We build wash lines to order for eyewear factories, about 40 a year, and customers keep asking for one that moves its own baskets. At the moment an operator lifts dripping baskets of acetate rims from bath to bath, and the soak times drift. I want a gantry transfer robot over a compact line: loading place, two heated ultrasonic washes, a rinse, a spin dryer with hot air, unloading place. One arm does all the moves. The baskets are ours to design too. Each should hold at least 80 loose rims of up to 50 x 70 mm without tangling them, and the arm has to carry 8 kg, basket included. One basket should come off dry every three minutes.

Customers set these up in ordinary workshops. Keep it within 3.5 m long, 0.8 m deep with the doors shut, and 2.6 m high with the arm right up. Baskets are put on and taken off by hand from the front, so both end places should sit 700 to 900 mm above the floor. Dry weight should stay under 450 kg, and it should roll on its own wheels when drained. On site there is 400 V three-phase at 16 A, cold water on G1/2, 6 bar air and a floor drain behind the line. The washes should reach 50 °C from 20 °C within an hour.

It runs all shift in steam, splashes and detergent. If power or air fails, no basket may fall and the dryer lid must not drop on anyone's hand. I want an emergency stop on the front. Each customer's own maintenance people will look after it, so they must be able to reach belts, valves and drives with ordinary tools.

The designer's answer:

**1. Let the basket set the scale**

Two tiers of eight pegs with six rims each hold 96 rims; one tier would hold 48 and miss the 80. The basket is 316 mm across its ribs and 328 mm high. A wash tank 370 mm square leaves 27 mm on each side, and room for the head to come down beside the basket's knob. Water stands 244 mm deep, about 33 L, and covers the upper pegs.

**2. Stand the posts behind the line**

The end places lie outside the frame, at x = -205 and 2,326 mm, so baskets pass the posts. They sweep y = 107 to 423. Posts straight under the beam, at y = 360, would be hit. I put 40 x 80 x 3 mm posts behind the frame, with arms reaching forward over the baskets.

- With the carriage past one post, that arm carries about 550 N at 250 mm. With the mast and its load hanging further forward, this gives about 150 N m and about 15 MPa in the post.
- Braking with 600 N at a limit switch puts 300 N on each post, 800 mm above its fixing: about 30 MPa at the upper bolt's hole, and 1.4 mm of sway before the fixings give.

The beam is a 40 x 120 slotted profile, I about 3.0 x 10⁶ mm⁴. Under 329 N of carriage and load it sags 0.3 mm over 2,105 mm.

**3. Move the whole mast**

A fixed mast with a sliding head would have to end about 860 mm above the floor to reach the tanks. It would then strike baskets on the end places, whose knobs reach 1,133 mm. So the mast itself rises, through 565 mm. The price is height: 2.31 m at the top.

The mast is 40 x 40 x 6 mm aluminium on a stainless rail with two ball blocks 196 mm apart. If the fork jams at its lowest, 690 mm under the lower block, 300 N of travel force loads that block with 300 x 886 / 196 = 1.4 kN. It bears 5.6 kN, but friction under its four M3 screws may not hold 1.4 kN, so the mast's alignment has to be checked after a jam. This stays open: before release the front plate needs shoulders beside the blocks, or the travel drive a lower force limit while the fork is down.

**4. Hold the basket without an actuator**

A powered gripper needs a supply in the splash zone and a proof that it stays shut. A passive fork needs neither. It comes down 100 mm beside the knob, slides under it and lifts. The knob's cone settles into a 50 mm pocket and must rise about 7 mm before it can slide out. The slot is open at both ends, so the end places are served from the inside.

There is no cross axis. The knob has 3 mm to the hood on each side, and the basket may sit 2 mm off on its locator. Only 1 mm is left for alignment at assembly. The tolerances of the welded stations and the bending of posts and mast have yet to be added up against it, before release.

**5. Size the drives for stopping**

Racks suit both axes. A travel belt would need pulleys at the beam's ends and a long free span to keep tight; the rack needs only buffers there. Both drives then ride on the carriage, which costs a cable chain.

| | Travel | Lift |
|---|---|---|
| Needed, at 1 m/s² | 33.5 kg: 34 N plus rolling | 13 kg: about 140 N |
| 400 W servo, 1.27 N m, with a spring brake | 10:1, 600 N | 20:1, 1,140 N |
| Work limit in the drive | 300 N | 400 N |
| Speed | 500 mm/s empty, 150 with a basket | 250 mm/s |

The reserve is for the limit switches. At 600 N, 33.5 kg stops from 500 mm/s in 7 mm, about 8 with the servo's own inertia, and the right-hand switch trips 14 mm before the buffer. At 300 N it would take all 14 mm.

Two acetal wheels carry the carriage on the beam. The mast and its load hang 95 mm in front, which makes 12 N m. Side rollers 104 mm apart in height take this with about 120 N. Their studs are eccentric, so play is set with a key.

**6. Heat, fill and drain the tanks**

Tanks are 2 mm 316 stainless, each welded from two L-shaped walls and a floor. Each wash has fifteen 60 W transducers and two 900 W heating mats. Heating 33 L by 30 °C takes 4.2 MJ / 1.8 kW = 39 minutes before losses. Water enters at 8 L/min, 26 mm above a 25 mm overflow. The rinse runs over a weir to a pump and filter.

**7. Spin inside a drum**

A basket on a bare turntable could tip, or throw a rim. Mine stands in a perforated drum with 1.5 mm round the top of its ribs. A 1,370 rpm motor drives the spindle by a V-belt, 63 to 125 mm: 690 rpm, or about 64 g at a radius of 120 mm. A rubber lining drives the basket at any angle.

The lid needs about 12 N m to open; the air cylinder gives at least 415 N x 49 mm = 20 N m. A check valve traps the air that holds the lid up.

**8. Make it without dies**

At 40 a year, form tools would stand idle.

- Frame and posts: 304 box tube, sawn, drilled in jigs and TIG welded. Sleeves take the bolts, so the walls aren't crushed.
- Deck, tanks, bowl and shelves: stainless sheet, laser cut, folded or rolled, then welded.
- Doors, panels and cabinet: mild steel sheet, powder coated.
- Carriage plates: 12 mm 6061, laser cut, with the axle holes reamed and the gearbox seat machined.
- Spindle, axles, nipples, wheels and knobs: turned.
- Basket hub and drum mouth: spun over a mandrel.
- Bought: servos, gearboxes, racks, rail, rollers, bearings, chain, valves, transducers, heaters and switchgear.

**9. Cables and hoses**

Four servo cables and one signal cable rise beside the left post, run along a tray and pass through the chain. A tie at each end keeps pull off the plugs. Cables under the tanks hang from a rail. Drains, overflows and exhaust leave at the back.

**10. Assembly and service**

1. Weld the frame; fit castors, feet, generators, pump and dryer drive.
2. Weld tanks and bowl to the deck, leak-test, fit transducers and heaters, and lower the deck into the frame.
3. Bolt on the posts; fit valves, drum, lid, panels, shelves and cabinet.
4. Fit the beam with its rack. Join the two carriage halves round it and set the rollers.
5. Fit tray, chain and cables. Test earth, stops and brakes, then teach six stations.

The front doors open onto the drain valves and the belt's jack screw. The fill valves sit behind rear panels, which come off with four screws each once the hoses through them are undone. The carriage cover comes off with six screws.

**11. Check against the brief**

- 8 kg: met by calculation, as the lift needs about 140 N with it and may use 400.
- 80 rims: met, 96; whether they tangle in the dryer is to be tested.
- A basket every three minutes: about 122 s of handling by estimate, 12 of them because a basket is carried its 2.53 m at 150 mm/s and not at 500; to be tested, as is dryness.
- 3.5 x 0.8 x 2.6 m: met, 3.18 x 0.70 x 2.31 m without the guard.
- End places at 700 to 900 mm: met, 805 and 798 mm.
- Under 450 kg: about 400 kg by estimate without the guard, which may take up all the rest; to be weighed with it.
- 50 °C in an hour: 39 minutes without losses; to be tested.
- 400 V, 16 A: met on paper, 14 A a phase. Air: met, 6 bar gives the lid 20 N m for the 12 it needs. Water and drain: met, but the three G1/2 inlets and the drain hoses have to be joined up on site.
- Power or air failure: the fork is passive, spring brakes hold the mast and the carriage, and trapped air holds the lid. The mast and its load ask 128 N x 0.02 m / 20 = 0.13 N m of their brake, whose rating has to be confirmed; that the lid stays up with air and power cut is to be tested. Without its brake the carriage could coast onto its buffer. If the brake closes in 0.05 s, a basket at 150 mm/s still goes about 8 mm; that a full one stays in the fork then is to be tested. A stop from 500 mm/s can throw it up 0.5² / (2 x 9.81) = 0.013 m, and 7 mm frees it: so the controller carries baskets at 150 mm/s at most, which even with a full rebound off the buffer gives only 0.3² / (2 x 9.81) = 0.005 m.
- Stop on the front: the buttons are there, in the middle fascia and on the control box. They cut the drives' torque and close both brakes. If the travel brake holds the servo's 1.27 N m, the carriage at 500 mm/s goes about 25 mm in the 0.05 s while it closes, and up to 8 mm more: to be tested.
- Rolling when drained: met with a limit. Both rear castors stand at y = 508 mm, and their wheels touch the floor there when the line rolls lengthwise, and at 480 at worst as they swivel. The centre of gravity lies an estimated 312 mm back and 690 mm up, so without the guard the line tips backward at 14 to 16 degrees (168 to 196 mm over 690). With the right castor at 380 mm it would be 9 to 11, and the usual least is 10. The angle must still be worked out with the guard on and clear 10 degrees; the line moves lengthwise on level floors only.
- All shift in steam and detergent: to be tested. Racks and pinions are carbon steel and need grease. The carriage's sensor board is bare, behind a cover open for the mast: it must go into a sealed box, as a coating would leave its plugs open.
- Service access: to be tried on the first line. A new belt means taking its guard off from below.

Trade-offs I accept:
- The head has no basket sensor; the lift's current weighs the load.
- The unloading place lies only 9 mm before the limit switch.

Safe work beside the arm is missed: it runs unguarded, and 300 N can hurt a hand. Each site needs a risk assessment, and the line must come with a guard, within the 0.10 m of depth and about 50 kg that are left, whose doors at both end places stop the arm and the lid while washing and drying run on. It would shut in the control box, which has to move to the guard's front. The guard's frame, panels, door switches and weight have to be worked out.

The model below still lacks the guard with the control box on its front, the sensor board's box and, unless the travel drive's force limit is lowered, the shoulders beside the ball blocks. No line may be released until they are in.

design.py (build123d, millimetres) builds the pieces and their assembly, and ends with product, the parts list, where each made piece names the folder of its shop programs. Its other words: bodies: what moves as one, the first standing still; joins: how the copies of a body hold; joints: a tree, each at 0 in the pose drawn; stops: copies that meet at the end of a range; loops: pins that close a linkage; couples: gears, screws, belts and cables; cables: drawn only; order: each copy with the way it comes from, and how far; show: about six seconds of the product at work; carries: the load of its use; yearly: how many are made in a year; spec: the ratings, loads, sizes and flows of such a product; drives: what moves each axis; tools: tool points with their payload. Part 1 of 6:

FILE: design.py
"""Two-axis gantry transfer robot over an eyewear wash line: three tanks, a spin dryer and two shelves."""

import math

from build123d import *


# ---------------------------------------------------------------- sizes
# Frame: x from its left end, y from its front
LENGTH, DEPTH = 2100, 570
TUBE, TUBE_WALL = 40, 2
BASE_Z, BASE_H = 120, 50
DECK_Z, DECK_T, DECK_LIP, DECK_OVER = 840, 2, 40, 10
SHEET, STIFF_SHEET = 1.5, 2
SILL_Z = BASE_Z + BASE_H
UNDER_DECK = DECK_Z - DECK_T
HEAD_Z = UNDER_DECK - TUBE  # underside of the top rails
FRONT_Y, REAR_Y = TUBE / 2, DEPTH - TUBE / 2
END_XS = (TUBE / 2, LENGTH - TUBE / 2)
HINGE_UPRIGHT_XS = (755, 1470)
DRYER_UPRIGHT_X = 1545
FILLER = 30
REAR_UPRIGHT_XS = (755, 1505)
DECK_BEARER_XS = (460, 912, 1470)
FLOOR_BEARER_XS = (END_XS[0], 85)
GENERATOR_XS, GENERATOR_YS = (185, 485), (160, 395)
PUMP_X, PUMP_Y, FILTER_Y = 1080, 330, 130
MOUNT_XS, MOUNT_YS = (1545, 1935), (170, 360)  # the dryer's bed is bolted down here
HANGER_ZS, HANGER_YS = (778, 496), (90, 275, 460)  # rails and screws that carry the shelves
CABINET_HANGER_ZS, HANGER_STUD_L = (720, 496), 12  # rails and studs that carry the cabinet
PANEL_SCREW_ZS, PANEL_SCREW_YS = (190, 355, 455, 580), (285, 510)
PANEL_Y = (2, 528)
REAR_PANEL_XS = ((5, 745), (750, 1490), (1495, 2055))
REAR_SCREW_INSET, REAR_SCREW_ZS = 60, (145, 818)
CASTOR_XS, CASTOR_YS = (148, 2018), (62, 508)  # the rear pair stands right back, against tipping
CASTOR_D, CASTOR_W, CASTOR_TRAIL, CASTOR_TURN = 90, 30, 28, -15
CASTOR_HOLES, CASTOR_PAD = (60, 80), (150, 110, 10)
FOOT_X, FOOT_PAD, FOOT_PLATE = 1540, (100, 100, 20), (40, 36, 12)
SPARE_FOOT_X, PAD_LAYERS, PAD_RIBS = 30, 3, 11  # the frame's left end has tapped plates for two more feet

RIVET_NUTS = {4: (6, 10, 8), 5: (7, 12, 9)}  # hole, length and countersunk head
SLEEVE_D, PIVOT_SLEEVE_D, SLEEVE_WALL = 12, 10, 1.5  # welded through the tubes that bolts would crush and dressed flush
DECK_STUD_XS, DECK_STUD_L = ((400, 1000, 1800), (400, 1040)), 50  # over the front and the rear rail
TRUNK_X, TRUNK_Y, TRUNK_Z, TRUNK_W = (200, 1500), 225, 350, 42  # the bundle of cables under the tanks
CABLE_RAIL, CABLE_RAIL_Z, CABLE_TIE_XS = 20, 384, (400, 560, 1050, 1380)
EARTH_STUD_L, STUD_FLANGE, LUG = 10, 1, (15.75, 8.5, 1.7, 4.8)  # a ring terminal's reach, palm, thickness and tube
DOOR_EARTH_X, DOOR_EARTH_Z = 60, 420

# Doors and fascias
BAYS = ((TUBE, HINGE_UPRIGHT_XS[0] - TUBE / 2), (HINGE_UPRIGHT_XS[0] + TUBE / 2, HINGE_UPRIGHT_XS[1] - TUBE / 2), (DRYER_UPRIGHT_X + TUBE / 2, LENGTH - TUBE))
DOOR_Z, DOOR_GAP, DOOR_DEEP = (172, 663), 2, 20
HINGE_ZS, HINGE, HINGE_HOLES, HINGE_T = (282, 575), 50, 30, 6
HANDLE_X, HANDLE_Z, HANDLE_HOLES = 56, 457, 90
FASCIA_Z, FASCIA_LIP, FASCIA_DEEP = (665, 797), 23, 20
TAB = (22, 18, 4)
CATCH_TAB, CATCH_X, MAGNET_H = (40, 24, 4), 26, 21
FRONT_STOP = (1120, 730)

# Stations
LINE_Y = 265
LOAD_X, WASH_XS, RINSE_STATION_X, DRYER_X, UNLOAD_X = -205, (230, 688), 1210, 1795, 2326
TANK, RINSE_L, RINSE_X, TANK_T = 370, 445, 1172, 2
TANK_FLOOR_Z, SEAT_Z, HEATER_Z = 472, 512, 590
PORT_X, PORT_Z, OVERFLOW_Z = -90, 780, 735  # 8 L/min falls in from 26 above the overflow, which takes 20
WATER_Z, WEIR_X, POCKET_Z = 716, 1020, 690  # the level in the tanks, and behind the weir that feeds the pump
TRANSDUCER_PITCH = 84
DRAIN_XY = (-1.5 * TRANSDUCER_PITCH, 1.5 * TRANSDUCER_PITCH)
TANK_COVER, TANK_COVER_TABS, HF_WAY = (336, 66), 2 * TRANSDUCER_PITCH, (-TRANSDUCER_PITCH, -TRANSDUCER_PITCH)  # it shuts the transducers' live tags in
BATH_PROBE_AT = (-167, 620)  # in a corner, beside the heating mat
REST = (200, 170)
G_EIGHTH, G_THREE_EIGHTHS, G_HALF, G_ONE = (9.728, 0.907), (16.662, 1.337), (20.955, 1.814), (33.249, 2.309)  # ISO 228 pipe threads: diameter, pitch
NIPPLE_L, DRAIN_NIPPLE_L, NIPPLE_THREAD, TAIL_L = 45, 85, 16, 55
SCREWED_ON, UNION_L = 13, 20
DRIP_X, DRIP_Y, DRIP_H = (1402, 1562), (60, 490), 26
LOCATOR, LOCATOR_RECESS = (112, 50, 42), (19, 30)  # the cone finds a basket that hangs 33 off
BASKET_HOLE, SPIN_PLAY = 116, 1  # loose on the locators, close on the turntable
SEAT_DISC = (290, 8)
PROXIMITY, PROXIMITY_L, PRESENCE_R = (12, 1), 45, 70  # M12 x 1 sensors; those in the seats read the plate round the basket's hub
HOSE_Z = 195

# Dryer
BOWL_D, BOWL_FLOOR_Z, BOWL_COLLAR = 370, 478, (45, 21)
BOWL_DRAIN = (105, 105)
AIR_D, AIR_Z, SPIGOT_HOLE, SPIGOT_L = 50, 570, 50.2, 60
SPIGOTS = ((0, 548), (120, 768))  # angle and height: hot air comes in round the drum, passes its holes and the work, and leaves over its mouth
AIR_HOLE_D, AIR_HOLE_Z, EXHAUST_X = 80, 560, 1649
RIM, RIM_H, RIM_SCREWS = (445, 450), 18, 340
LID, LID_Y, LID_H = (455, 460), 290, 22
LID_Z = DECK_Z + RIM_H
PIVOT_Y, PIVOT_Z, PIVOT_D = 580, 900, 16
LID_ARM_Y, LID_ARM_W, LID_SCREW_YS = 320, 42, (340, 435)
LEVER, LEVER_T, LEVER_TAIL = (52, 48), 6, 45
PIVOT_BLOCK, PIVOT_BLOCK_X, LID_SHAFT_L = (20, 36), 38.5, 100
LID_OPEN = 88
CYLINDER_L, ROD_THREAD = 352, (50, 28)  # eye to eye with the lid shut, and the rod's thread below the upper eye
CLEVIS_W, CLEVIS_PIN_L = 24.8, 25
CYLINDER_PORT_ZS, PORT_BOSS, CHECK_VALVE_L = (24, 164), 24, 42
CYLINDER_Y, CYLINDER_Z = PIVOT_Y + LEVER[0], PIVOT_Z + LEVER[1] - CYLINDER_L
AIR_VALVE_X, REGULATOR_X = 1640, 1930
LID_SENSOR_AT = (130, -175)  # from the bowl's centre
BED, BED_X = (MOUNT_XS[1] - MOUNT_XS[0] + TUBE, 250, 10), sum(MOUNT_XS) / 2  # rigid on the frame: the rotor first resonates at about twice its speed
BED_Z = BASE_Z + TUBE
HOUSING_Z = BED_Z + BED[2]
HOUSING_D, HOUSING_H, HOUSING_FLANGE, HOUSING_BOLTS = 70, 200, (110, 12), 90
SPINDLE_BEARING = (25, 52, 15)  # 6205, sealed, with C3 clearance
SPINDLE_D, SPINDLE_NECK, HOUSING_BORE, SEAL_H = 30, 24, 45, 7  # the upper bearing slips over the neck, on which the seal runs
SPINDLE_END, PULLEY_H = 20, 26
PULLEY_DS, BELT_CENTRES, BELT_Z = (125, 63), 176, 149  # Z section
MOTOR_SPIGOT, MOTOR_BOLTS, MOTOR_L = 70, 85, 275  # IEC 71 B14, with its brake
MOTOR_X = DRYER_X - BELT_CENTRES
MOTOR_PLATE, MOTOR_CLAMPS, MOTOR_WINDOW = (110, 190, 8), (70, 160), (92, 76)
BELT_TAKE_UP = 8  # the motor's plate slides so far each way
JACK_BLOCK, JACK_AT, JACK_SCREWS, JACK_L = (15, 40, 18), (20, -70, 6), 26, 40  # the screw that tightens the belt: off the plate's edge, off the line, over the bed
TURNTABLE_D, TURNTABLE_T, TURNTABLE_Z = 196, 12, 502
TURNTABLE_PILOT_H, TURNTABLE_CONE = 13, (92, 37)
DRUM_D, DRUM_H, DRUM_FLOOR = 322, 195, (330, 3)  # no work can leave it
DRUM_HOLE, DRUM_HOLES, DRUM_ROWS = 20, 24, (18, 54, 90, 126, 162)
DRUM_MOUTH = (354, 42)  # with the ribs' taper it catches any basket that enters the bowl
DRUM_SKIRT, DRUM_LAP, SKIRT_R = 18, 15, 3  # the skirt stands 1.5 round the top of the ribs, so that the basket can't tip
DRUM_SCREWS, DRUM_SCREW_R, DRUM_DRAINS = 6, 85, ((114, 24), (155, 6))  # drains: radius and hole
LINING = (300, 260, 4)  # it drives the basket by its weight: 25 N x 0.4 x 0.14 m = 1.4 N m, and the 5 s ramps ask 0.7
GUARD, GUARD_FLANGE, GUARD_SCREWS = (BED[0] - 2 * TUBE - 4, 150, 36), 22, (0, 120)  # the screws along it, from its middle
PULLEY_Z = BELT_Z - 10
DRUM_Z = TURNTABLE_Z + TURNTABLE_T + DRUM_FLOOR[1]

# Shelf and hot-air box
SHELF_X, SHELF_Y, SHELF_ZS, SHELF_LIP = (LENGTH + SHEET, 2528), (30, 520), (790, 508), 25
BLOWER_BOX_X, BLOWER_BOX_Y, BLOWER_BOX_H = (2146, 2472), (60, 470), 124
BLOWER_FEET = (200, 110)
CORNER_SCREWS = ((2115, 70), (2130, 95))  # in the lower shelf, beside the hot-air box
SHELF_WAY = (505, 735)  # cable hole

# Electrical cabinet, duct and control box
CABINET_X, CABINET_Y, CABINET_Z = (-281, -SHEET), (15, 515), (110, 787)
CABINET_COVER, COVER_GAP = 27, 2
MOUTH_FRAME, GASKET = (22, 4), (8, 3)  # the cover's edge presses a third into the sponge
TRAY_PAD, ROOF_HOLE_D = (24, 8), 18  # the tray stands on the closed roof
TOP_TRAY_X, TOP_TRAY_Y, TOP_TRAY_Z, TOP_TRAY_H = (-360, -12), (10, 520), CABINET_Z[1] + TRAY_PAD[1], 13
VENT, VENT_X, VENT_Z = (172, 162), -181, 220
NAMEPLATE, NAMEPLATE_X, NAMEPLATE_Z = (222, 86), -153, 724
BACKPLATE_Z, BACKPLATE_GAP = (265, 760), 12
BACKPLATE_STUDS, BACKPLATE_STUD_L = (400, 465), 25
BACKPLATE_X = CABINET_X[1] - SHEET - BACKPLATE_GAP - STIFF_SHEET
DIN_ZS, DIN_L = (695, 575), 420
DRIVE_YS, DRIVE_Z, DRIVE_HOLES = (400, 320, 220), 370, 150
WET_WAY, GANTRY_WAY, MAINS_WAY = (320, 225), (-100, 545), (-215, 200)  # cable holes
WET_HOLE_D, GANTRY_HOLE_D, CONDUIT_HOLE_D, AIR_CABLE_HOLE_D = 70, 60, 24, 20
EARTH_AT = (465, 520)
ISOLATOR_Z, PLUG_Y, PLUG_D = 420, 800, 64
DUCT_W, DUCT_LAP, DUCT_Z, DUCT_SCREW_ZS = 100, 22, (780, 1350), (860, 1110, 1265)
CONDUIT_Z, CONDUIT_X = 936, 65
BOX, BOX_Y, BOX_Z, BOX_LID = (280, 320, 140), 528, 1218, 20
CONTROLLER_XS, CONTROLLER_Z = (-52, 33), 99
DISPLAY, DISPLAY_AT = (126, 80), (-6, -9)
BOX_STOP_AT, BOX_SWITCH_AT, LEGEND_AT = (-48, -97), (31, -97), (-90, 0)

# Gantry
POST_D, POST_WALL = 80, 3
FISH, FISH_ZS, FISH_BOLT_ZS = (118, 145, 5), (125, 590), (65, 120)
POST_XS, POST_Y = (-FISH[2] - TUBE / 2, LENGTH - TUBE / 2), DEPTH + POST_D / 2
POST_BOLT_Z = 700
ARM_Y = 335
BEAM_X, BEAM_Y, BEAM_Z, BEAM_W, BEAM_H = (-565, 2570), 360, 1508, 40, 120
SLOT, SLOT_LIP, SLOT_DEEP, CORE = 8.2, 4.3, 12.2, 6.8
BEAM_BACK, BEAM_TOP = BEAM_Y + BEAM_W / 2, BEAM_Z + BEAM_H
SLOT_ZS = [BEAM_Z + BEAM_W * (k + 0.5) for k in range(3)]
SEAT_PLATE, SEAT_PITCH = (310, 40, 6), 43
ARM_TOP = BEAM_Z - SEAT_PLATE[2]
END_PLATE_H, END_PLATE_T, END_THREAD, BUFFER = 175, 12, 20, (42, 45)
HOME_FLAG_X, HOME_FLAG, LIMIT_FLAG_XS = -492, (-20, 28), (-492, 2502)  # the limits switch 19 and 14 before the buffers, and the drive stops in 8
MODULE, TEETH, PINION_FACE, PINION_HUB = 2, 20, 16, (28, 8)
TOOTH_PITCH, PITCH_R = math.pi * MODULE, MODULE * TEETH / 2
BACKLASH, MESH_PLAY = 0.15, 0.2  # off each tooth, and on the travel pinion's centre distance: the mesh takes 0.4 either way
TRAVEL_RACK, TRAVEL_RACK_TEETH, LIFT_RACK, LIFT_RACK_TEETH = 20, 444, 15, 133
TRAY_X, TRAY_W, TRAY_H, TRAY_FOOT = (-60, 2420), 90, 32, (20, 140)
TRAY_SCREW_YS = (35, 60)  # from the middle of a foot, whose front end is flush with the tray, 21 behind the carriage
TRAY_Z = ARM_TOP + TRAY_FOOT[0]
CHAIN_X, CHAIN_Y, CHAIN_W, CHAIN_H, CHAIN_PITCH, CHAIN_BOLT = 1043, 485, 60, 35, 50, -34
CHAIN_BRACKET_T = 3
CHAIN_CABLES, SADDLE_X, SADDLE_L, SADDLE_T = (38, 6), -40, 20, 3  # the row of five cables is tied down on a saddle in each end bracket
TIE_BAND = (4.8, 1.3)  # a cable tie's width and thickness
CHAIN_SOLE = CHAIN_H / 2 + 0.5  # from a pin down to the sole of an end bracket
CHAIN_Z = TRAY_Z + STIFF_SHEET + CHAIN_SOLE
CHAIN_TURNS = [0] * 16 + [24.8] * 7 + [0.8] * 8 + [0] * 6  # degrees at each pin: lower run, bend, camber, upper run

CARRIAGE_X, CARRIAGE_Z = 1173, 1614
COVER, COVER_Y, COVER_SCREW_PITCH = (434, 368, 105), 222, 145
MAST_X, MAST, MAST_WALL, MAST_Z, MAST_SCREWS = 1218, 40, 6, (1162, 2050), 30
RAIL, RAIL_L, RAIL_PITCH, BLOCK = (15, 10), 840, 40, (32, 43, 16)  # miniature rail 15
BLOCK_HOLES, RAIL_STOP = (25, 20), (34, 15, 8)
STOP_BLOCK, STOP_NOTCH, STOP_SCREWS, STOP_GAP = (35, 15, 15), (17, 10), 26, 3  # the rail's stops land on these bridges, 3 clear of the ball blocks
LIFT = (-315, 250)
PLATE_T, PLATE_GAP = 12, 27
MAST_BACK = LINE_Y + MAST / 2
MAST_VENT = (5, -10, 250)
FRONT_PLATE_Y = MAST_BACK + BLOCK[2]
REAR_PLATE_Y = BEAM_BACK + PLATE_GAP
FRONT_PLATE = (COVER[0] - 2 * SHEET - 0.6, COVER[1] - 12)
REAR_PLATE_W, REAR_PLATE_Z, REAR_PLATE_R = 410, (1515, 1780), 45
RAIL_TOP = MAST_Z[1] - RAIL_STOP[1]
STOP_BLOCK_ZS = (RAIL_TOP - RAIL_L + LIFT[1] + STOP_BLOCK[1] / 2, RAIL_TOP + LIFT[0] - STOP_BLOCK[1] / 2)
BLOCK_ZS = [z + s * ((STOP_BLOCK[1] + BLOCK[1]) / 2 + STOP_GAP) for s, z in zip((1, -1), STOP_BLOCK_ZS)]
WHEEL_D, WHEEL_W, WHEEL_BASE = 64, 28, 378
WHEEL_BEARING, WHEEL_BORE = (12, 28, 8), 24  # 6001, sealed
WHEEL_Z = BEAM_TOP + WHEEL_D / 2
WHEEL_XS = (CARRIAGE_X - WHEEL_BASE / 2, CARRIAGE_X + WHEEL_BASE / 2)
AXLE_D, AXLE_SPIGOT, SPAN = 16, 10, BEAM_W + 2 * PLATE_GAP
TIE_XS, TIE_Z, TIE_D = (CARRIAGE_X - 160, CARRIAGE_X + 160), 1745, 20
ROLLER_D, ROLLER_W, ROLLER_BLOCK = 22, 12, (40, 25, 20)
ROLLER_STUD_L, ROLLER_HOLE = 30, 8.1  # on the beam, a key turns each eccentric stud until its roller bears; a set screw, reached through the plate, locks it
ROLLER_XS, ROLLER_ZS = (CARRIAGE_X - 140, CARRIAGE_X + 140), (BEAM_Z + 14.5, BEAM_TOP - 1.5)
KEEPER_XS = (CARRIAGE_X - 70, CARRIAGE_X + 70)
RACK_HOLE, RACK_SCREWS = 8, 12  # from the travel rack's back
RACK_DOWEL, RACK_DOWEL_X = (8, 16, 10), 60  # diameter, length and depth: beside every other screw one lies in the beam's slot
TRAVEL_RACK_Z = SLOT_ZS[1] - RACK_HOLE
TRAVEL_PINION = (CARRIAGE_X, TRAVEL_RACK_Z + TRAVEL_RACK - MODULE + PITCH_R + MESH_PLAY)
LIFT_PINION = (MAST_X - MAST / 2 - LIFT_RACK + MODULE - PITCH_R, 1690)
TRAVEL_RACK_X, LIFT_RACK_Z, LIFT_RACK_Y = CARRIAGE_X - 249 * TOOTH_PITCH, LIFT_PINION[1] - 76 * TOOTH_PITCH, LINE_Y + 10
LIFT_MOUNT, LIFT_MOUNT_HOLES, MOUNT_WASHER = (68, 92, 8), (54, 76), (15, 1)
SERVO_WINDOW = (76, 104, 6)  # in the rear plate: width, height and how far above the lift pinion
GEARBOX_D, GEARBOX_PILOT, GEARBOX_BOLTS, GEARBOX_LS, SHAFT_D = 60, 40, 52, (80, 93), 14  # size 60 planetary gearbox
SERVO_LS, SERVO_PILOT, SERVO_BOLTS = (140, 140), 50, 70  # 60 mm servo flange; both lengths include a spring brake
RATIOS, HUB_SCREW = (10, 20), (11.5, 11)  # the screw of the clamping hub: off the axis and off the flange
SENSOR_EYE = 8  # off the sensor's middle; on the travel sensors it lies outboard
SENSOR, SENSOR_X, HOME_SENSOR_Z, LIFT_SENSOR_ZS = (28, 16, 16), 184, 1537, (1448, 1745)  # the lift's sensors lose the rack about 12 mm before the stops
BOARD, BOARD_HOLES, BOARD_AT, BOARD_GAP = (100, 64, 1.6), (92, 56), (1070, 1585), 10
BOARD_PLUG_XS, BOARD_PLUG_Y = (-32, -16, 0, 16, 32), 22  # five sensor plugs above, the trunk's plug below
CARRIAGE_WAY = (1070, 1700, 30)  # cable hole
HOOD, HOOD_T = (90, 86, 77), 3
JAW_H, JAW_SLOT, JAW_POCKET, JAW_SCREWS = 25, 24, (50, 9), 62
FORK_Z = MAST_Z[0] - HOOD[2]
TRAVEL = (BEAM_X[0] + BUFFER[1] - WHEEL_XS[0] + WHEEL_D / 2, BEAM_X[1] - BUFFER[1] - WHEEL_XS[1] - WHEEL_D / 2)

# Basket
BASKET_R, HOOP, HOOP_ZS, BASKET_T = 148, (10, 3), (2, 94, 185), 2
BAIL_Z, BAIL_BAR, BAIL_LEG, BAIL_T = 248, 24, 10, 5
HUB_FLANGE_R, HUB_RS, HUB_H, HUB_WINDOW = 78, (60, 45), 45, 22
CENTRE_TUBE, STEM_D = 20, 10
KNOB_Z, KNOB_D, KNOB_RIM, KNOB_H, KNOB_NECK = 328, 74, 7, 21, 20
KNOB_BOSS, KNOB_THREAD = (16, 3), 16
KNOB_FOOT = KNOB_Z - KNOB_H - KNOB_BOSS[1]
CARRIER_ZS, PEGS, PEG_W, PEG_R = (81, 172), 8, 6, 135  # a rim goes on and off between hook and hoop
PEG_HOOK, PEG_LEAN = 19, 15  # each peg ends in a hook that leans inward
EYE_RIM, EYE_RIM_EDGE = (50, 70), 7

HOSE_D, LOOP_HOSE_D = 30, 18
CONTROLLER, CONTROLLER_CUT, STOP_HOLE, SWITCH, GLAND_D = 48, 45, 22.3, (36, 36), 25  # DIN 48 x 48 cut-out, 22 mm button hole, M25 gland
BARREL, BARREL_L = (22, 1), 10  # M22 x 1 barrel of a panel operator
VENT_CUT, BARB = (150, 140), 0.5

# Standard threads: pitch and clearance hole
PITCH = {3: 0.5, 4: 0.7, 5: 0.8, 6: 1, 8: 1.25, 10: 1.5, 12: 1.75}
CLEAR = {3: 3.4, 4: 4.5, 5: 5.5, 6: 6.6, 8: 9, 10: 11}
CLINCH = {3: (4.2, 6.3, 1.5), 4: (5.4, 7.9, 2), 5: (6.4, 8.7, 2), 6: (8.7, 11, 4)}  # hole, body, height
LOCK_WASHER = {6: (11.8, 1.6), 8: (14.8, 2)}  # DIN 127 B
LARGE_WASHER = (18, 1.6)  # ISO 7093, M6


# ---------------------------------------------------------------- places
UP, DOWN, FRONT, BACK, RIGHT, LEFT = (0, 0, 0), (180, 0, 0), (90, 0, 0), (-90, 0, 0), (0, 90, 0), (0, -90, 0)  # where a piece's z points
SIDES = (-1, 1)


def at(x, y, z, way=UP, turn=0):
    return Location((x, y, z), way) * Rot(0, 0, turn)


def mid(pair):
    return (pair[0] + pair[1]) / 2


def span(pair):
    return abs(pair[1] - pair[0])


def corners(a, b):
    return [(i * a / 2, j * b / 2) for i in SIDES for j in SIDES]


def square_on(circle):
    return corners(circle / math.sqrt(2), circle / math.sqrt(2))


def on(names, *offsets):
    """Places on every copy of the named pieces, in the copy's own coordinates."""
    return [p * o for n in ([names] if isinstance(names, str) else names) for p in PLACES[n] for o in offsets or [Location()]]


def behind(screws, stack):
    """The places of nuts on these screws, behind what they clamp."""
    return on(screws, at(0, 0, -stack, DOWN))


def over_washers(seats, d):
    return [p * Pos(0, 0, LOCK_WASHER[d][1]) for p in seats]


PLACES = P = {}

# Frame
BEARER_Z = BASE_Z + TUBE / 2
P["Front base rail"] = [at(0, FRONT_Y, BASE_Z + BASE_H / 2)]
P["Rear base rail"] = [at(0, REAR_Y, BASE_Z + BASE_H / 2)]
P["Front top rail"] = [at(0, FRONT_Y, HEAD_Z + TUBE / 2)]
P["Rear top rail"] = [at(0, REAR_Y, HEAD_Z + TUBE / 2)]
P["Right upright"] = [at(END_XS[1], FRONT_Y, SILL_Z)]
P["Hinge upright"] = [at(x, FRONT_Y, SILL_Z) for x in HINGE_UPRIGHT_XS]
P["Plain upright"] = [*[at(x, FRONT_Y, SILL_Z) for x in (END_XS[0], DRYER_UPRIGHT_X)], *[at(x, REAR_Y, SILL_Z) for x in REAR_UPRIGHT_XS]]
P["Left post upright"] = [at(END_XS[0], REAR_Y, SILL_Z)]
P["Right post upright"] = [at(END_XS[1], REAR_Y, SILL_Z)]
P["Filler"] = [at(mid((HINGE_UPRIGHT_XS[1], DRYER_UPRIGHT_X)), FILLER / 2, SILL_Z)]
P["Cross rail"] = [*[at(x, DEPTH / 2, HEAD_Z + TUBE / 2) for x in DECK_BEARER_XS], *[at(x, DEPTH / 2, BEARER_Z) for x in FLOOR_BEARER_XS]]
P["Generator rail"] = [at(x, DEPTH / 2, BEARER_Z) for x in GENERATOR_XS]
P["Pump rail"] = [at(PUMP_X, DEPTH / 2, BEARER_Z)]
P["Mount rail"] = [at(x, DEPTH / 2, BEARER_Z) for x in MOUNT_XS]
P["End rail"] = [at(END_XS[1], DEPTH / 2, BEARER_Z)]
P["Cabinet rail"] = [at(END_XS[0], DEPTH / 2, z) for z in CABINET_HANGER_ZS]
P["Hanger rail"] = [at(END_XS[1], DEPTH / 2, z) for z in HANGER_ZS]
P["Cylinder rail"] = [at(REAR_UPRIGHT_XS[1] + TUBE / 2, REAR_Y, CYLINDER_Z)]
P["Castor pad"] = [at(x, y, BASE_Z - CASTOR_PAD[2]) for x in CASTOR_XS for y in CASTOR_YS]
P["Castor"] = P["Castor wheel"] = P["Castor pedal"] = on("Castor pad")
P["Castor screw"] = on("Castor pad", *[at(x, y, -3, DOWN) for x, y in corners(*CASTOR_HOLES)])
P["Foot plate"] = [at(x, y, BASE_Z - FOOT_PLATE[2]) for y in (FRONT_Y, REAR_Y) for x in (FOOT_X, SPARE_FOOT_X)]
P["Foot pad"] = [at(FOOT_X, y, 0) for y in (FRONT_Y, REAR_Y)]
P["Levelling foot"] = on("Foot pad", Pos(0, 0, FOOT_PAD[2]))
P["Foot nut"] = on("Foot pad", at(0, 0, BASE_Z - FOOT_PLATE[2], DOWN))
FASCIA_SCREW_ZS = (FASCIA_Z[0] + 10, FASCIA_Z[1] - 11)
P["Fascia tab"] = [at(x - s * TAB[0] / 2, SHEET + TAB[2], z, FRONT) for bay in BAYS for s, x in zip(SIDES, bay) for z in FASCIA_SCREW_ZS]
P["Fascia screw"] = on("Fascia tab", Pos(0, 0, TAB[2] + SHEET))
P["Catch tab"] = [at(bay[0] + CATCH_X, SHEET + MAGNET_H + CATCH_TAB[2], HANDLE_Z, FRONT) for bay in BAYS]
P["Door magnet"] = on("Catch tab", Pos(0, 0, CATCH_TAB[2]))
P["Cable rail"] = [at(TRUNK_X[0], TRUNK_Y, CABLE_RAIL_Z)]
P["Cable hanger"] = [at(x, TRUNK_Y, CABLE_RAIL_Z + CABLE_RAIL / 2) for x in DECK_BEARER_XS]
P["Cable tie"] = [at(x, TRUNK_Y, TRUNK_Z) for x in CABLE_TIE_XS]

# Doors, fascias and panels
DOORS, FASCIAS = ("Left door", "Middle door", "Right door"), ("Left fascia", "Middle fascia", "Right fascia")
for door, fascia, bay in zip(DOORS, FASCIAS, BAYS):
    P[door] = [at(mid(bay), 0, mid(DOOR_Z), BACK)]
    P[fascia] = [at(mid(bay), 0, mid(FASCIA_Z))]
P["Hinge frame leaf"] = P["Hinge door leaf"] = [at(bay[1] - DOOR_GAP / 2, 0, z) for bay in BAYS for z in HINGE_ZS]
P["Hinge frame screw"] = on("Hinge frame leaf", *[at(HINGE_HOLES / 2, -HINGE_T, s * HINGE_HOLES / 2, FRONT) for s in SIDES])
P["Hinge door screw"] = on("Hinge frame screw", Pos(-HINGE_HOLES, 0, 0))
P["Door nut"] = on("Hinge door screw", at(0, 0, -HINGE_T - SHEET, DOWN))
P["Handle"] = [at(bay[0] + HANDLE_X, 0, HANDLE_Z, FRONT) for bay in BAYS]
P["Handle screw"] = on("Handle", *[at(0, s * HANDLE_HOLES / 2, -SHEET, DOWN) for s in SIDES])
P["Left panel"] = [at(0, mid(PANEL_Y), mid((BASE_Z, HEAD_Z)), LEFT)]
P["Right panel"] = [at(LENGTH, mid(PANEL_Y), mid((BASE_Z, HEAD_Z)), RIGHT)]
P["Panel screw"] = [at(LENGTH + SHEET, y, z, RIGHT) for y, z in [*[(FRONT_Y, z) for z in PANEL_SCREW_ZS], *[(y, BEARER_Z) for y in PANEL_SCREW_YS]]]
REAR_PANELS = ("Wash rear panel", "Rinse rear panel", "Dryer rear panel")
for panel, xs in zip(REAR_PANELS, REAR_PANEL_XS):
    P[panel] = [at(mid(xs), DEPTH, mid(REAR_SCREW_ZS), BACK)]
P["Rear screw"] = [at(x - s * REAR_SCREW_INSET, DEPTH + SHEET, z, BACK) for xs in REAR_PANEL_XS for s, x in zip(SIDES, xs) for z in REAR_SCREW_ZS]

# Deck and tanks
TANK_XS = (*WASH_XS, RINSE_X)
P["Deck"] = [at(LENGTH / 2, (DEPTH - DECK_OVER) / 2, DECK_Z, DOWN)]
P["Drip tray"] = [at(mid(DRIP_X), mid(DRIP_Y), DECK_Z)]
P["Deck stud"] = [at(x, y, UNDER_DECK, DOWN) for xs, y in zip(DECK_STUD_XS, (FRONT_Y, REAR_Y)) for x in xs]
P["Deck washer"] = on("Deck stud", Pos(0, 0, TUBE))
P["Deck nut"] = on("Deck washer", Pos(0, 0, 1.6))
for side, a in (("rear", 0), ("front", 180)):
    P[f"Wash {side} wall"] = [at(x, LINE_Y, TANK_FLOOR_Z, UP, a) for x in WASH_XS]
    P[f"Rinse {side} wall"] = [at(RINSE_X, LINE_Y, TANK_FLOOR_Z, UP, a)]
TANK_FRONT, TANK_REAR = (LINE_Y + s * (TANK / 2 + TANK_T) for s in SIDES)
P["Wash floor"] = [at(x, LINE_Y, TANK_FLOOR_Z - TANK_T) for x in WASH_XS]
P["Rinse floor"] = [at(RINSE_X, LINE_Y, TANK_FLOOR_Z - TANK_T)]
P["Weir"] = [at(WEIR_X, LINE_Y, mid((TANK_FLOOR_Z, WATER_Z)), RIGHT)]
P["Basket rest"] = [at(x, LINE_Y, SEAT_Z, DOWN) for x in (*WASH_XS, RINSE_STATION_X)]
DRAIN_Y, RINSE_DRAIN_X, LOOP_XS = LINE_Y + DRAIN_XY[1], RINSE_X + RINSE_L / 2 - 45, (WEIR_X - 35, PUMP_X)
P["Drain nipple"] = [*[at(x, DRAIN_Y, TANK_FLOOR_Z - TANK_T, DOWN) for x in (*[x + DRAIN_XY[0] for x in WASH_XS], RINSE_DRAIN_X)], at(DRYER_X + BOWL_DRAIN[0], LINE_Y + BOWL_DRAIN[1], BOWL_FLOOR_Z - TANK_T, DOWN)]
P["Fill nipple"] = [*[at(x + PORT_X, TANK_REAR, PORT_Z, BACK) for x in TANK_XS], *[at(x, y, TANK_FLOOR_Z - TANK_T, DOWN) for x, y in zip(LOOP_XS, (PUMP_Y, FILTER_Y))]]
WALL_PORTS = len(TANK_XS)
P["Drain valve"] = [p * at(0, 0, DRAIN_NIPPLE_L - SCREWED_ON, UP, 180) for p in P["Drain nipple"][:WALL_PORTS]]
P["Fill valve"] = P["Fill union"] = [p * at(0, 0, NIPPLE_L - SCREWED_ON) for p in P["Fill nipple"][:WALL_PORTS]]
P["Overflow nipple"] = [at(x, TANK_REAR, OVERFLOW_Z, BACK) for x in TANK_XS]
P["Drain tail"] = on("Overflow nipple", Pos(0, 0, NIPPLE_L - SCREWED_ON)) + [P["Drain nipple"][-1] * Pos(0, 0, DRAIN_NIPPLE_L - SCREWED_ON)]
P["Loop tail"] = [p * at(0, 0, NIPPLE_L - SCREWED_ON) for p in P["Fill nipple"][WALL_PORTS:]]
P["Level switch"] = [*[at(x - PORT_X, TANK_FRONT, WATER_Z, FRONT) for x in WASH_XS], at(LOOP_XS[0], TANK_FRONT, POCKET_Z, FRONT)]
P["Bath probe"] = [at(x + BATH_PROBE_AT[0], TANK_FRONT, BATH_PROBE_AT[1], FRONT) for x in WASH_XS]
P["Level nut"] = on(("Level switch", "Bath probe"), at(0, 0, -TANK_T, DOWN))
GRID = [(k - 1.5) * TRANSDUCER_PITCH for k in range(4)]
P["Transducer"] = on("Wash floor", *[at(x, y, 0, DOWN) for x in GRID for y in GRID if (x, y) != DRAIN_XY])
P["Transducer cover"] = on("Wash floor", Pos(0, 0, -TANK_COVER[1]))
P["Tank tab"] = on("Wash floor", *[at(x, s * (TANK_COVER[0] / 2 - SHEET - TAB[2]), -TAB[0] / 2, way, 90) for s, way in zip(SIDES, (FRONT, BACK)) for x in (-TANK_COVER_TABS / 2, TANK_COVER_TABS / 2)])
P["Transducer cover screw"] = on("Tank tab", Pos(0, 0, TAB[2] + SHEET))
P["Lead grommet"] = on("Transducer cover", at(*HF_WAY, 0, DOWN))
P["Tank heater"] = [*[at(x, TANK_FRONT, HEATER_Z, FRONT) for x in WASH_XS], *[at(x, TANK_REAR, HEATER_Z, BACK, 180) for x in WASH_XS]]
P["Generator"] = [at(mid(GENERATOR_XS), y, BASE_Z + TUBE) for y in GENERATOR_YS]
P["Generator screw"] = on("Generator", *[at(x, y, 2) for x, y in corners(span(GENERATOR_XS), 160)])
P["Pump"], P["Filter"] = [at(PUMP_X, PUMP_Y, BASE_Z + TUBE)], [at(PUMP_X, FILTER_Y, BASE_Z + TUBE)]
P["Pump screw"] = on(("Pump", "Filter"), *[at(0, s * 62, 4) for s in SIDES])

# Dryer
P["Bowl"], P["Bowl floor"] = [at(DRYER_X, LINE_Y, BOWL_FLOOR_Z)], [at(DRYER_X, LINE_Y, BOWL_FLOOR_Z - TANK_T)]
P["Bowl collar"] = on("Bowl")
P["Air spigot"] = [at(DRYER_X, LINE_Y, z, UP, a) * at(BOWL_D / 2 - 4, 0, 0, RIGHT) for a, z in SPIGOTS]
P["Air grommet"] = [at(LENGTH + SHEET, LINE_Y, AIR_HOLE_Z, RIGHT)]
P["Dryer rim"] = [at(DRYER_X, LID_Y, DECK_Z)]
P["Rim screw"] = [at(DRYER_X + x, LINE_Y + y, UNDER_DECK, DOWN) for x, y in corners(RIM_SCREWS, RIM_SCREWS)]
P["Lid pan"], P["Lid top"] = [at(DRYER_X, LID_Y, LID_Z)], [at(DRYER_X, LID_Y, LID_Z + LID_H - SHEET)]
P["Lid screw"] = [at(DRYER_X, y, LID_Z, DOWN) for y in LID_SCREW_YS]
P["Lid spacer"] = [at(DRYER_X, y, LID_Z + SHEET) for y in LID_SCREW_YS]
P["Lid arm"] = P["Lid shaft"] = [at(DRYER_X, PIVOT_Y, PIVOT_Z)]
P["Lid lever"] = [at(DRYER_X + s * (LID_ARM_W + LEVER_T) / 2, PIVOT_Y, PIVOT_Z) for s in SIDES]
P["Pivot block"] = [at(DRYER_X + s * PIVOT_BLOCK_X, PIVOT_Y, PIVOT_Z) for s in SIDES]
P["Pivot bush"] = [at(DRYER_X + s * (PIVOT_BLOCK_X - PIVOT_BLOCK[0] / 2), PIVOT_Y, PIVOT_Z, way) for s, way in zip(SIDES, (RIGHT, LEFT))]
P["Pivot screw"] = [at(DRYER_X + s * PIVOT_BLOCK_X, REAR_Y + y, HEAD_Z, DOWN) for s in SIDES for y in (-9, 9)]
P["Lid set screw"] = [at(DRYER_X, PIVOT_Y, PIVOT_Z + PIVOT_D / 2 + 10)]
P["Shaft washer"] = [at(DRYER_X + s * LID_SHAFT_L / 2, PIVOT_Y, PIVOT_Z, way) for s, way in zip(SIDES, (LEFT, RIGHT))]
P["Shaft bolt"] = on("Shaft washer", Pos(0, 0, 2))
LEVER_X = LID_ARM_W / 2 + LEVER_T
P["Lever bolt"], P["Lever nut"] = [at(DRYER_X + LEVER_X, PIVOT_Y - LEVER_TAIL, PIVOT_Z, RIGHT)], [at(DRYER_X - LEVER_X, PIVOT_Y - LEVER_TAIL, PIVOT_Z, LEFT)]
P["Rod bolt"], P["Rod nut"] = [at(DRYER_X + LEVER_X, CYLINDER_Y, PIVOT_Z + LEVER[1], RIGHT)], [at(DRYER_X - LEVER_X, CYLINDER_Y, PIVOT_Z + LEVER[1], LEFT)]
P["Rod spacer"] = [at(DRYER_X + s * 7, CYLINDER_Y, PIVOT_Z + LEVER[1], way) for s, way in zip(SIDES, (LEFT, RIGHT))]
P["Rod end"] = P["Rod end ball"] = [at(DRYER_X, CYLINDER_Y, PIVOT_Z + LEVER[1])]
P["Cylinder"] = P["Cylinder rod"] = P["Cylinder foot"] = [at(DRYER_X, CYLINDER_Y, CYLINDER_Z)]
P["Rod lock nut"] = on("Cylinder rod", Pos(0, 0, CYLINDER_L - 48))
P["Check valve"] = on("Cylinder", at(-PORT_BOSS, 0, CYLINDER_PORT_ZS[1], LEFT))
P["Cylinder pin"] = on("Cylinder", at(CLEVIS_PIN_L / 2, 0, 0, RIGHT))
P["Cylinder pin nut"] = behind("Cylinder pin", CLEVIS_PIN_L)
P["Cylinder foot screw"] = [at(DRYER_X + s * 26, DEPTH + SHEET + 4, CYLINDER_Z, BACK) for s in SIDES]
P["Air valve"], P["Air regulator"] = ([at(x, DEPTH + SHEET, CYLINDER_Z, BACK)] for x in (AIR_VALVE_X, REGULATOR_X))
P["Air valve screw"] = on("Air valve", *[at(s * 18, 0, 22) for s in SIDES])
P["Regulator screw"] = on("Air regulator", *[at(s * 42, 0, 3) for s in SIDES])
P["Bed screw"] = [at(x, y, HOUSING_Z) for x in MOUNT_XS for y in MOUNT_YS]
P["Bed nut"] = behind("Bed screw", BED[2] + TUBE)
P["Dryer bed"] = [at(BED_X, LINE_Y, BED_Z)]
P["Spindle housing"] = P["Spindle"] = [at(DRYER_X, LINE_Y, HOUSING_Z)]
HOUSING_SEATS = on("Spindle housing", *[at(x, y, HOUSING_FLANGE[1]) for x, y in square_on(HOUSING_BOLTS)])
UPPER_BEARING_Z = HOUSING_H - SEAL_H - SPINDLE_BEARING[2] - 2
P["Spindle bearing inner"] = P["Spindle bearing outer"] = on("Spindle housing", Pos(0, 0, 0), Pos(0, 0, UPPER_BEARING_Z))
P["Spindle seal"] = on("Spindle housing", Pos(0, 0, HOUSING_H - SEAL_H))
P["Spindle pulley"], P["Motor pulley"] = [at(DRYER_X, LINE_Y, PULLEY_Z)], [at(MOTOR_X, LINE_Y, PULLEY_Z, UP, -90)]
P["V-belt"] = [at(DRYER_X, LINE_Y, BELT_Z, UP, 180)]
P["Turntable"] = [at(DRYER_X, LINE_Y, TURNTABLE_Z)]
P["Drum floor"] = on("Turntable", Pos(0, 0, TURNTABLE_T))
P["Drum"] = P["Drum lining"] = [at(DRYER_X, LINE_Y, DRUM_Z)]
P["Drum mouth"] = on("Drum", Pos(0, 0, DRUM_H - DRUM_LAP))
P["Drum screw"] = on("Drum", *[Rot(0, 0, 360 * (k + 0.5) / DRUM_SCREWS) * Pos(DRUM_SCREW_R, 0, 0) for k in range(DRUM_SCREWS)])
SPINDLE_KEY_ZS = (PULLEY_Z + PULLEY_H / 2 + 0.5 - HOUSING_Z, TURNTABLE_Z + 25 - HOUSING_Z)
P["Spindle key"] = on("Spindle", *[at(SPINDLE_END / 2 - 3.5, 0, z, RIGHT) for z in SPINDLE_KEY_ZS])
TURNTABLE_TOP = TURNTABLE_Z + TURNTABLE_T + TURNTABLE_CONE[1]
P["Spindle washer"] = [at(DRYER_X, LINE_Y, PULLEY_Z, DOWN), at(DRYER_X, LINE_Y, TURNTABLE_TOP)]
SPINDLE_SEATS = on("Spindle washer", Pos(0, 0, 2))
P["Motor plate"] = [at(MOTOR_X, LINE_Y, HOUSING_Z)]
P["Dryer motor"], P["Dryer motor rotor"] = (on("Motor plate", at(0, 0, MOTOR_PLATE[2], DOWN, turn)) for turn in (-90, 90))  # the terminal box faces away from the spindle
MOTOR_SEATS = on("Dryer motor", *[at(x, y, MOTOR_PLATE[2]) for x, y in square_on(MOTOR_BOLTS)])
P["Motor clamp washer"] = on("Motor plate", *[at(x, y, MOTOR_PLATE[2]) for x, y in corners(*MOTOR_CLAMPS)])
P["Motor clamp screw"] = on("Motor clamp washer", Pos(0, 0, LARGE_WASHER[1]))
P["Jack block"] = on("Motor plate", Pos(MOTOR_PLATE[0] / 2 + JACK_AT[0], JACK_AT[1], 0))
P["Jack block screw"] = on("Jack block", *[at(0, s * JACK_SCREWS / 2, JACK_BLOCK[2]) for s in SIDES])
P["Jack screw"] = on("Jack block", at(JACK_L - JACK_AT[0], 0, JACK_AT[2], RIGHT))
P["Lock washer"] = HOUSING_SEATS + MOTOR_SEATS + SPINDLE_SEATS
P["Housing screw"], P["Dryer motor screw"], P["Spindle screw"] = (over_washers(seats, 6) for seats in (HOUSING_SEATS, MOTOR_SEATS, SPINDLE_SEATS))
P["Motor pulley screw"] = on("Motor pulley", at(0, -SHAFT_D / 2 - 8, PULLEY_H - 4, FRONT))
P["Belt guard"] = [at(BED_X, LINE_Y, BED_Z)]
P["Guard screw"] = [at(BED_X + x, LINE_Y + s * (GUARD[1] + GUARD_FLANGE + 2 * SHEET) / 2, HOUSING_Z) for x in GUARD_SCREWS for s in SIDES]
P["Guard nut"] = behind("Guard screw", BED[2] + SHEET)

# Shelf and hot-air box
P["Upper shelf"], P["Lower shelf"] = [at(mid(SHELF_X), mid(SHELF_Y), SHELF_ZS[0], DOWN)], [at(mid(SHELF_X) - SHELF_LIP / 2, mid(SHELF_Y), SHELF_ZS[1], DOWN)]
P["Shelf side"] = [at(SHELF_X[1], mid(SHELF_Y), mid(SHELF_ZS) - SHELF_LIP, LEFT)]
P["Shelf screw"] = [at(SHELF_X[0] + STIFF_SHEET, y, z, RIGHT) for z in HANGER_ZS for y in HANGER_YS]
P["Blower base"] = [at(mid(BLOWER_BOX_X), mid(BLOWER_BOX_Y), SHELF_ZS[1])]
P["Blower cover"] = on("Blower base", at(0, 0, BLOWER_BOX_H, DOWN))
P["Hot-air blower"] = on("Blower base", Pos(0, 0, STIFF_SHEET))
P["Blower screw"] = on("Blower base", *[at(x, y, -STIFF_SHEET, DOWN) for x, y in corners(*BLOWER_FEET)])
P["Blower cover screw"] = [at(mid(BLOWER_BOX_X), BLOWER_BOX_Y[0], SHELF_ZS[1] + 14, FRONT), *[at(BLOWER_BOX_X[1], BLOWER_BOX_Y[0] + 40, SHELF_ZS[1] + z, RIGHT) for z in (14, BLOWER_BOX_H - 22)]]
P["Blower cover nut"] = behind("Blower cover screw", SHEET + STIFF_SHEET)
P["Corner screw"] = [at(x, y, SHELF_ZS[1]) for x, y in CORNER_SCREWS]
P["Corner nut"] = behind("Corner screw", STIFF_SHEET)

# Electrical cabinet
P["Cabinet"] = [at(CABINET_X[1], mid(CABINET_Y), mid(CABINET_Z), LEFT)]
P["Cabinet floor"] = [at(mid(CABINET_X) - SHEET / 2, mid(CABINET_Y), CABINET_Z[0])]
P["Cabinet roof"] = on("Cabinet floor", Pos(0, 0, span(CABINET_Z) - SHEET))
P["Top tray"] = [at(mid(TOP_TRAY_X), mid(TOP_TRAY_Y), TOP_TRAY_Z)]
COVER_FACE = CABINET_X[0] - COVER_GAP - CABINET_COVER
P["Cabinet cover"] = [at(COVER_FACE, mid(CABINET_Y), mid(CABINET_Z), RIGHT)]
P["Mouth frame"] = P["Cover gasket"] = [at(CABINET_X[0], mid(CABINET_Y), mid(CABINET_Z), LEFT)]
P["Cover post"] = [at(CABINET_X[0], y - s * (SHEET + MOUTH_FRAME[0] - 7), z, LEFT, 90) for s, y in zip(SIDES, CABINET_Y) for z in (CABINET_Z[0] + 200, CABINET_Z[1] - 140)]
P["Cabinet cover screw"] = on("Cover post", Pos(0, 0, CABINET_COVER + COVER_GAP))
TRAY_PAD_XS = (CABINET_X[0] + 40, CABINET_X[1] - 60)
P["Tray pad"] = [at(x, y - s * TRAY_PAD[0], CABINET_Z[1]) for s, y in zip(SIDES, CABINET_Y) for x in TRAY_PAD_XS]
P["Top tray screw"] = on("Tray pad", Pos(0, 0, TRAY_PAD[1] + STIFF_SHEET))
P["Nameplate"] = [at(NAMEPLATE_X, CABINET_Y[0], NAMEPLATE_Z, FRONT)]
P["Nameplate screw"] = on("Nameplate", *[at(x, y, 1) for x, y in corners(NAMEPLATE[0] - 14, NAMEPLATE[1] - 14)])
P["Nameplate nut"] = behind("Nameplate screw", 1 + SHEET)
P["Filter fan"], P["Outlet filter"] = [at(VENT_X, CABINET_Y[0], VENT_Z, FRONT)], [at(VENT_X, CABINET_Y[1], CABINET_Z[1] - 100, BACK, 180)]
P["Backplate"] = [at(BACKPLATE_X + STIFF_SHEET, mid(CABINET_Y), mid(BACKPLATE_Z), LEFT)]
P["Hanger stud"] = [at(0, y, z, LEFT) for z in CABINET_HANGER_ZS for y in HANGER_YS]
P["Hanger washer"] = on("Hanger stud", Pos(0, 0, 2 * SHEET))
P["Hanger nut"] = on("Hanger washer", Pos(0, 0, 1.6))
P["Backplate stud"] = [at(CABINET_X[1] - SHEET, mid(CABINET_Y) + y, mid(BACKPLATE_Z) + z, LEFT) for y, z in corners(*BACKPLATE_STUDS)]
P["Backplate spacer"] = on("Backplate stud")
P["Backplate stud nut"] = on("Backplate stud", Pos(0, 0, BACKPLATE_GAP + STIFF_SHEET))
P["Earth screw"] = [at(BACKPLATE_X, *EARTH_AT, LEFT)]
P["Earth nut"] = on("Earth screw", at(0, 0, -STIFF_SHEET, DOWN))
P["DIN rail"] = [at(BACKPLATE_X, mid(CABINET_Y), z, LEFT) for z in DIN_ZS]

P["DIN screw"] = on("DIN rail", *[at(0, s * (DIN_L / 2 - 10), 1) for s in SIDES])
# Switchgear: rail, place along it, width, height, depth
SWITCHGEAR = {"Breaker": (0, 140, 90, 82, 70), "Contactor": (0, 55, 45, 78, 86), "Safety relay": (0, 5, 23, 99, 112), "Power supply": (0, -50, 40, 110, 113), "Standstill monitor": (0, -85, 23, 99, 100),
              "Heater relays": (0, -135, 70, 90, 100), "PLC": (1, -120, 175, 90, 75), "Load relays": (1, 1, 64, 80, 55), "Terminals": (1, 110, 150, 68, 42)}
for name, (rail, along, *_) in SWITCHGEAR.items():
    P[name] = [P["DIN rail"][rail] * Pos(0, along, 7.5)]
P["Servo drive"], P["Inverter"] = [at(BACKPLATE_X, y, DRIVE_Z, LEFT) for y in DRIVE_YS[:2]], [at(BACKPLATE_X, DRIVE_YS[2], DRIVE_Z, LEFT)]
P["Drive screw"] = on(("Servo drive", "Inverter"), *[at(s * DRIVE_HOLES / 2, 0, 4) for s in SIDES])
P["Backplate nut"] = behind("DIN screw", 1 + STIFF_SHEET) + behind("Drive screw", 4 + STIFF_SHEET)
P["Isolator"] = [at(MAINS_WAY[0], CABINET_Y[1], ISOLATOR_Z, BACK)]
P["Isolator contacts"] = on("Isolator", at(0, 0, -SHEET, DOWN))
P["Gland"] = [at(MAINS_WAY[0], CABINET_Y[1], MAINS_WAY[1], BACK), at(CONDUIT_X, POST_Y, BOX_Z - BOX[1] / 2, DOWN)]
P["Gland nut"] = on("Gland", at(0, 0, -SHEET, DOWN))
P["Mains plug"] = [at(MAINS_WAY[0], PLUG_Y, PLUG_D / 2, BACK)]
P["Grommet"] = [at(GANTRY_WAY[0], CABINET_Y[1], GANTRY_WAY[1], BACK)]

# Posts, duct and control box
P["Left post"], P["Right post"] = ([at(x, POST_Y, BASE_Z)] for x in POST_XS)
P["Post arm"] = [at(x, POST_Y, ARM_TOP - POST_D / 2) for x in POST_XS]
P["Arm cap"] = [at(x, ARM_Y + STIFF_SHEET, ARM_TOP - POST_D / 2, FRONT) for x in POST_XS]
P["Seat plate"] = [at(x, BEAM_Y, ARM_TOP) for x in POST_XS]
FISH_Y = DEPTH + POST_D - FISH[0] / 2
P["Fish plate"] = [at(LENGTH + FISH[2] / 2, FISH_Y, FISH_ZS[0]), *[at(-FISH[2] / 2, FISH_Y, z) for z in FISH_ZS]]
P["Fish bolt"] = [*[at(LENGTH + FISH[2], y, FISH_ZS[0] + z, RIGHT) for y in (REAR_Y, POST_Y) for z in FISH_BOLT_ZS],
                  *[at(x, y, z0 + z, LEFT) for x, y in ((-FISH[2], REAR_Y), (-FISH[2] - TUBE, POST_Y)) for z0 in FISH_ZS for z in FISH_BOLT_ZS]]
P["Post bolt"] = [at(POST_XS[1], DEPTH + POST_D, POST_BOLT_Z, BACK)]
P["Post nut"] = on("Fish bolt", at(0, 0, -TUBE - FISH[2], DOWN)) + on("Post bolt", at(0, 0, -TUBE - POST_D, DOWN))
DUCT_X = POST_XS[0] - TUBE / 2
P["Duct"], P["Duct cover"] = [at(DUCT_X, POST_Y, mid(DUCT_Z), LEFT)], [at(DUCT_X - DUCT_W - 3.5, POST_Y, mid(DUCT_Z), RIGHT)]
P["Duct screw"] = [at(DUCT_X - STIFF_SHEET, POST_Y, z, LEFT) for z in DUCT_SCREW_ZS[::2]]
P["Duct cover screw"] = [at(DUCT_X - x, POST_Y + s * (POST_D / 2 + SHEET), z, way) for s, x, way in zip(SIDES, (DUCT_W - 10, DUCT_LAP - 8), (FRONT, BACK)) for z in DUCT_SCREW_ZS[1:]]
P["Duct nut"] = behind("Duct cover screw", SHEET + STIFF_SHEET)
BOX_X = POST_XS[0] + TUBE / 2 + BOX[0] / 2
P["Control box"], P["Control lid"] = [at(BOX_X, BOX_Y + BOX[2], BOX_Z, FRONT)], [at(BOX_X, BOX_Y, BOX_Z, BACK)]
P["Control box screw"] = [at(BOX_X - BOX[0] / 2 + SHEET, y, BOX_Z + z, RIGHT) for y, z in [(POST_Y + y, z) for y, z in corners(40, 240)]]
P["Lid tab"] = [at(BOX_X + x, BOX_Y + 12, BOX_Z + s * (BOX[1] / 2 - SHEET - TAB[2]), way, 90 * s) for s, way in zip(SIDES, (DOWN, UP)) for x in (-90, 90)]
P["Control lid screw"] = on("Lid tab", Pos(0, 0, TAB[2] + SHEET))
P["Temperature controller"] = P["Controller window"] = [at(BOX_X + x, BOX_Y, BOX_Z + CONTROLLER_Z, FRONT) for x in CONTROLLER_XS]
P["Display"] = P["Display glass"] = [at(BOX_X + DISPLAY_AT[0], BOX_Y, BOX_Z + DISPLAY_AT[1], FRONT)]
P["Stop button"] = P["Stop button head"] = [at(BOX_X + BOX_STOP_AT[0], BOX_Y, BOX_Z + BOX_STOP_AT[1], FRONT), at(FRONT_STOP[0], FASCIA_DEEP - SHEET - 1, FRONT_STOP[1], FRONT)]
P["Stop collar"] = [P["Stop button"][1] * Pos(0, 0, -1)]
P["Start switch"] = [at(BOX_X + BOX_SWITCH_AT[0], BOX_Y, BOX_Z + BOX_SWITCH_AT[1], FRONT)]
P["Stop contacts"] = [p * at(0, 0, -t, DOWN) for p, t in zip(P["Stop button"], (SHEET, SHEET + 1))]
P["Start contacts"] = on("Start switch", at(0, 0, -SHEET, DOWN))
P["Controller clamp"], P["Display clamp"] = (on(name, at(0, 0, -SHEET, DOWN)) for name in ("Temperature controller", "Display"))
P["Box terminals"] = [at(BOX_X, BOX_Y + BOX[2] - SHEET, BOX_Z - 20, FRONT)]
P["Box terminal screw"] = on("Box terminals", *[at(s * 66, 0, 4) for s in SIDES])
P["Box terminal nut"] = behind("Box terminal screw", 4 + SHEET)
P["Legend plate"] = [at(BOX_X + LEGEND_AT[0], BOX_Y, BOX_Z + LEGEND_AT[1], FRONT)]
P["Label plate"] = [at(BOX_X + x, BOX_Y, BOX_Z + z, FRONT) for z in (CONTROLLER_Z - 42, BOX_STOP_AT[1] - 32) for x in CONTROLLER_XS]

# Sleeves of the frame and posts, and grommets
P["Frame sleeve"] = [p * Pos(0, 0, -FISH[2]) for p in P["Fish bolt"] if abs(p.position.Y - REAR_Y) < 1] + on("Post bolt", Pos(0, 0, -POST_D)) + P["Bed nut"]
P["Post sleeve"] = [p * Pos(0, 0, -FISH[2] * (p.position.X > 0)) for p in P["Fish bolt"] if abs(p.position.Y - POST_Y) < 1]
P["Long sleeve"], P["Pivot sleeve"], P["Deck sleeve"] = on("Post bolt"), on("Pivot screw"), behind("Deck stud", 0)
P["Wall grommet"] = [at(CABINET_X[1] - SHEET, *WET_WAY, LEFT)]
P["Duct grommet"], P["Post grommet"] = [at(DUCT_X - STIFF_SHEET, POST_Y, CONDUIT_Z, LEFT)], [at(DUCT_X + TUBE, POST_Y, CONDUIT_Z, RIGHT)]
AIR_CABLE = (AIR_VALVE_X - 80, CYLINDER_Z - 70)
P["Panel grommet"] = [at(AIR_CABLE[0], DEPTH + SHEET, AIR_CABLE[1], BACK)]
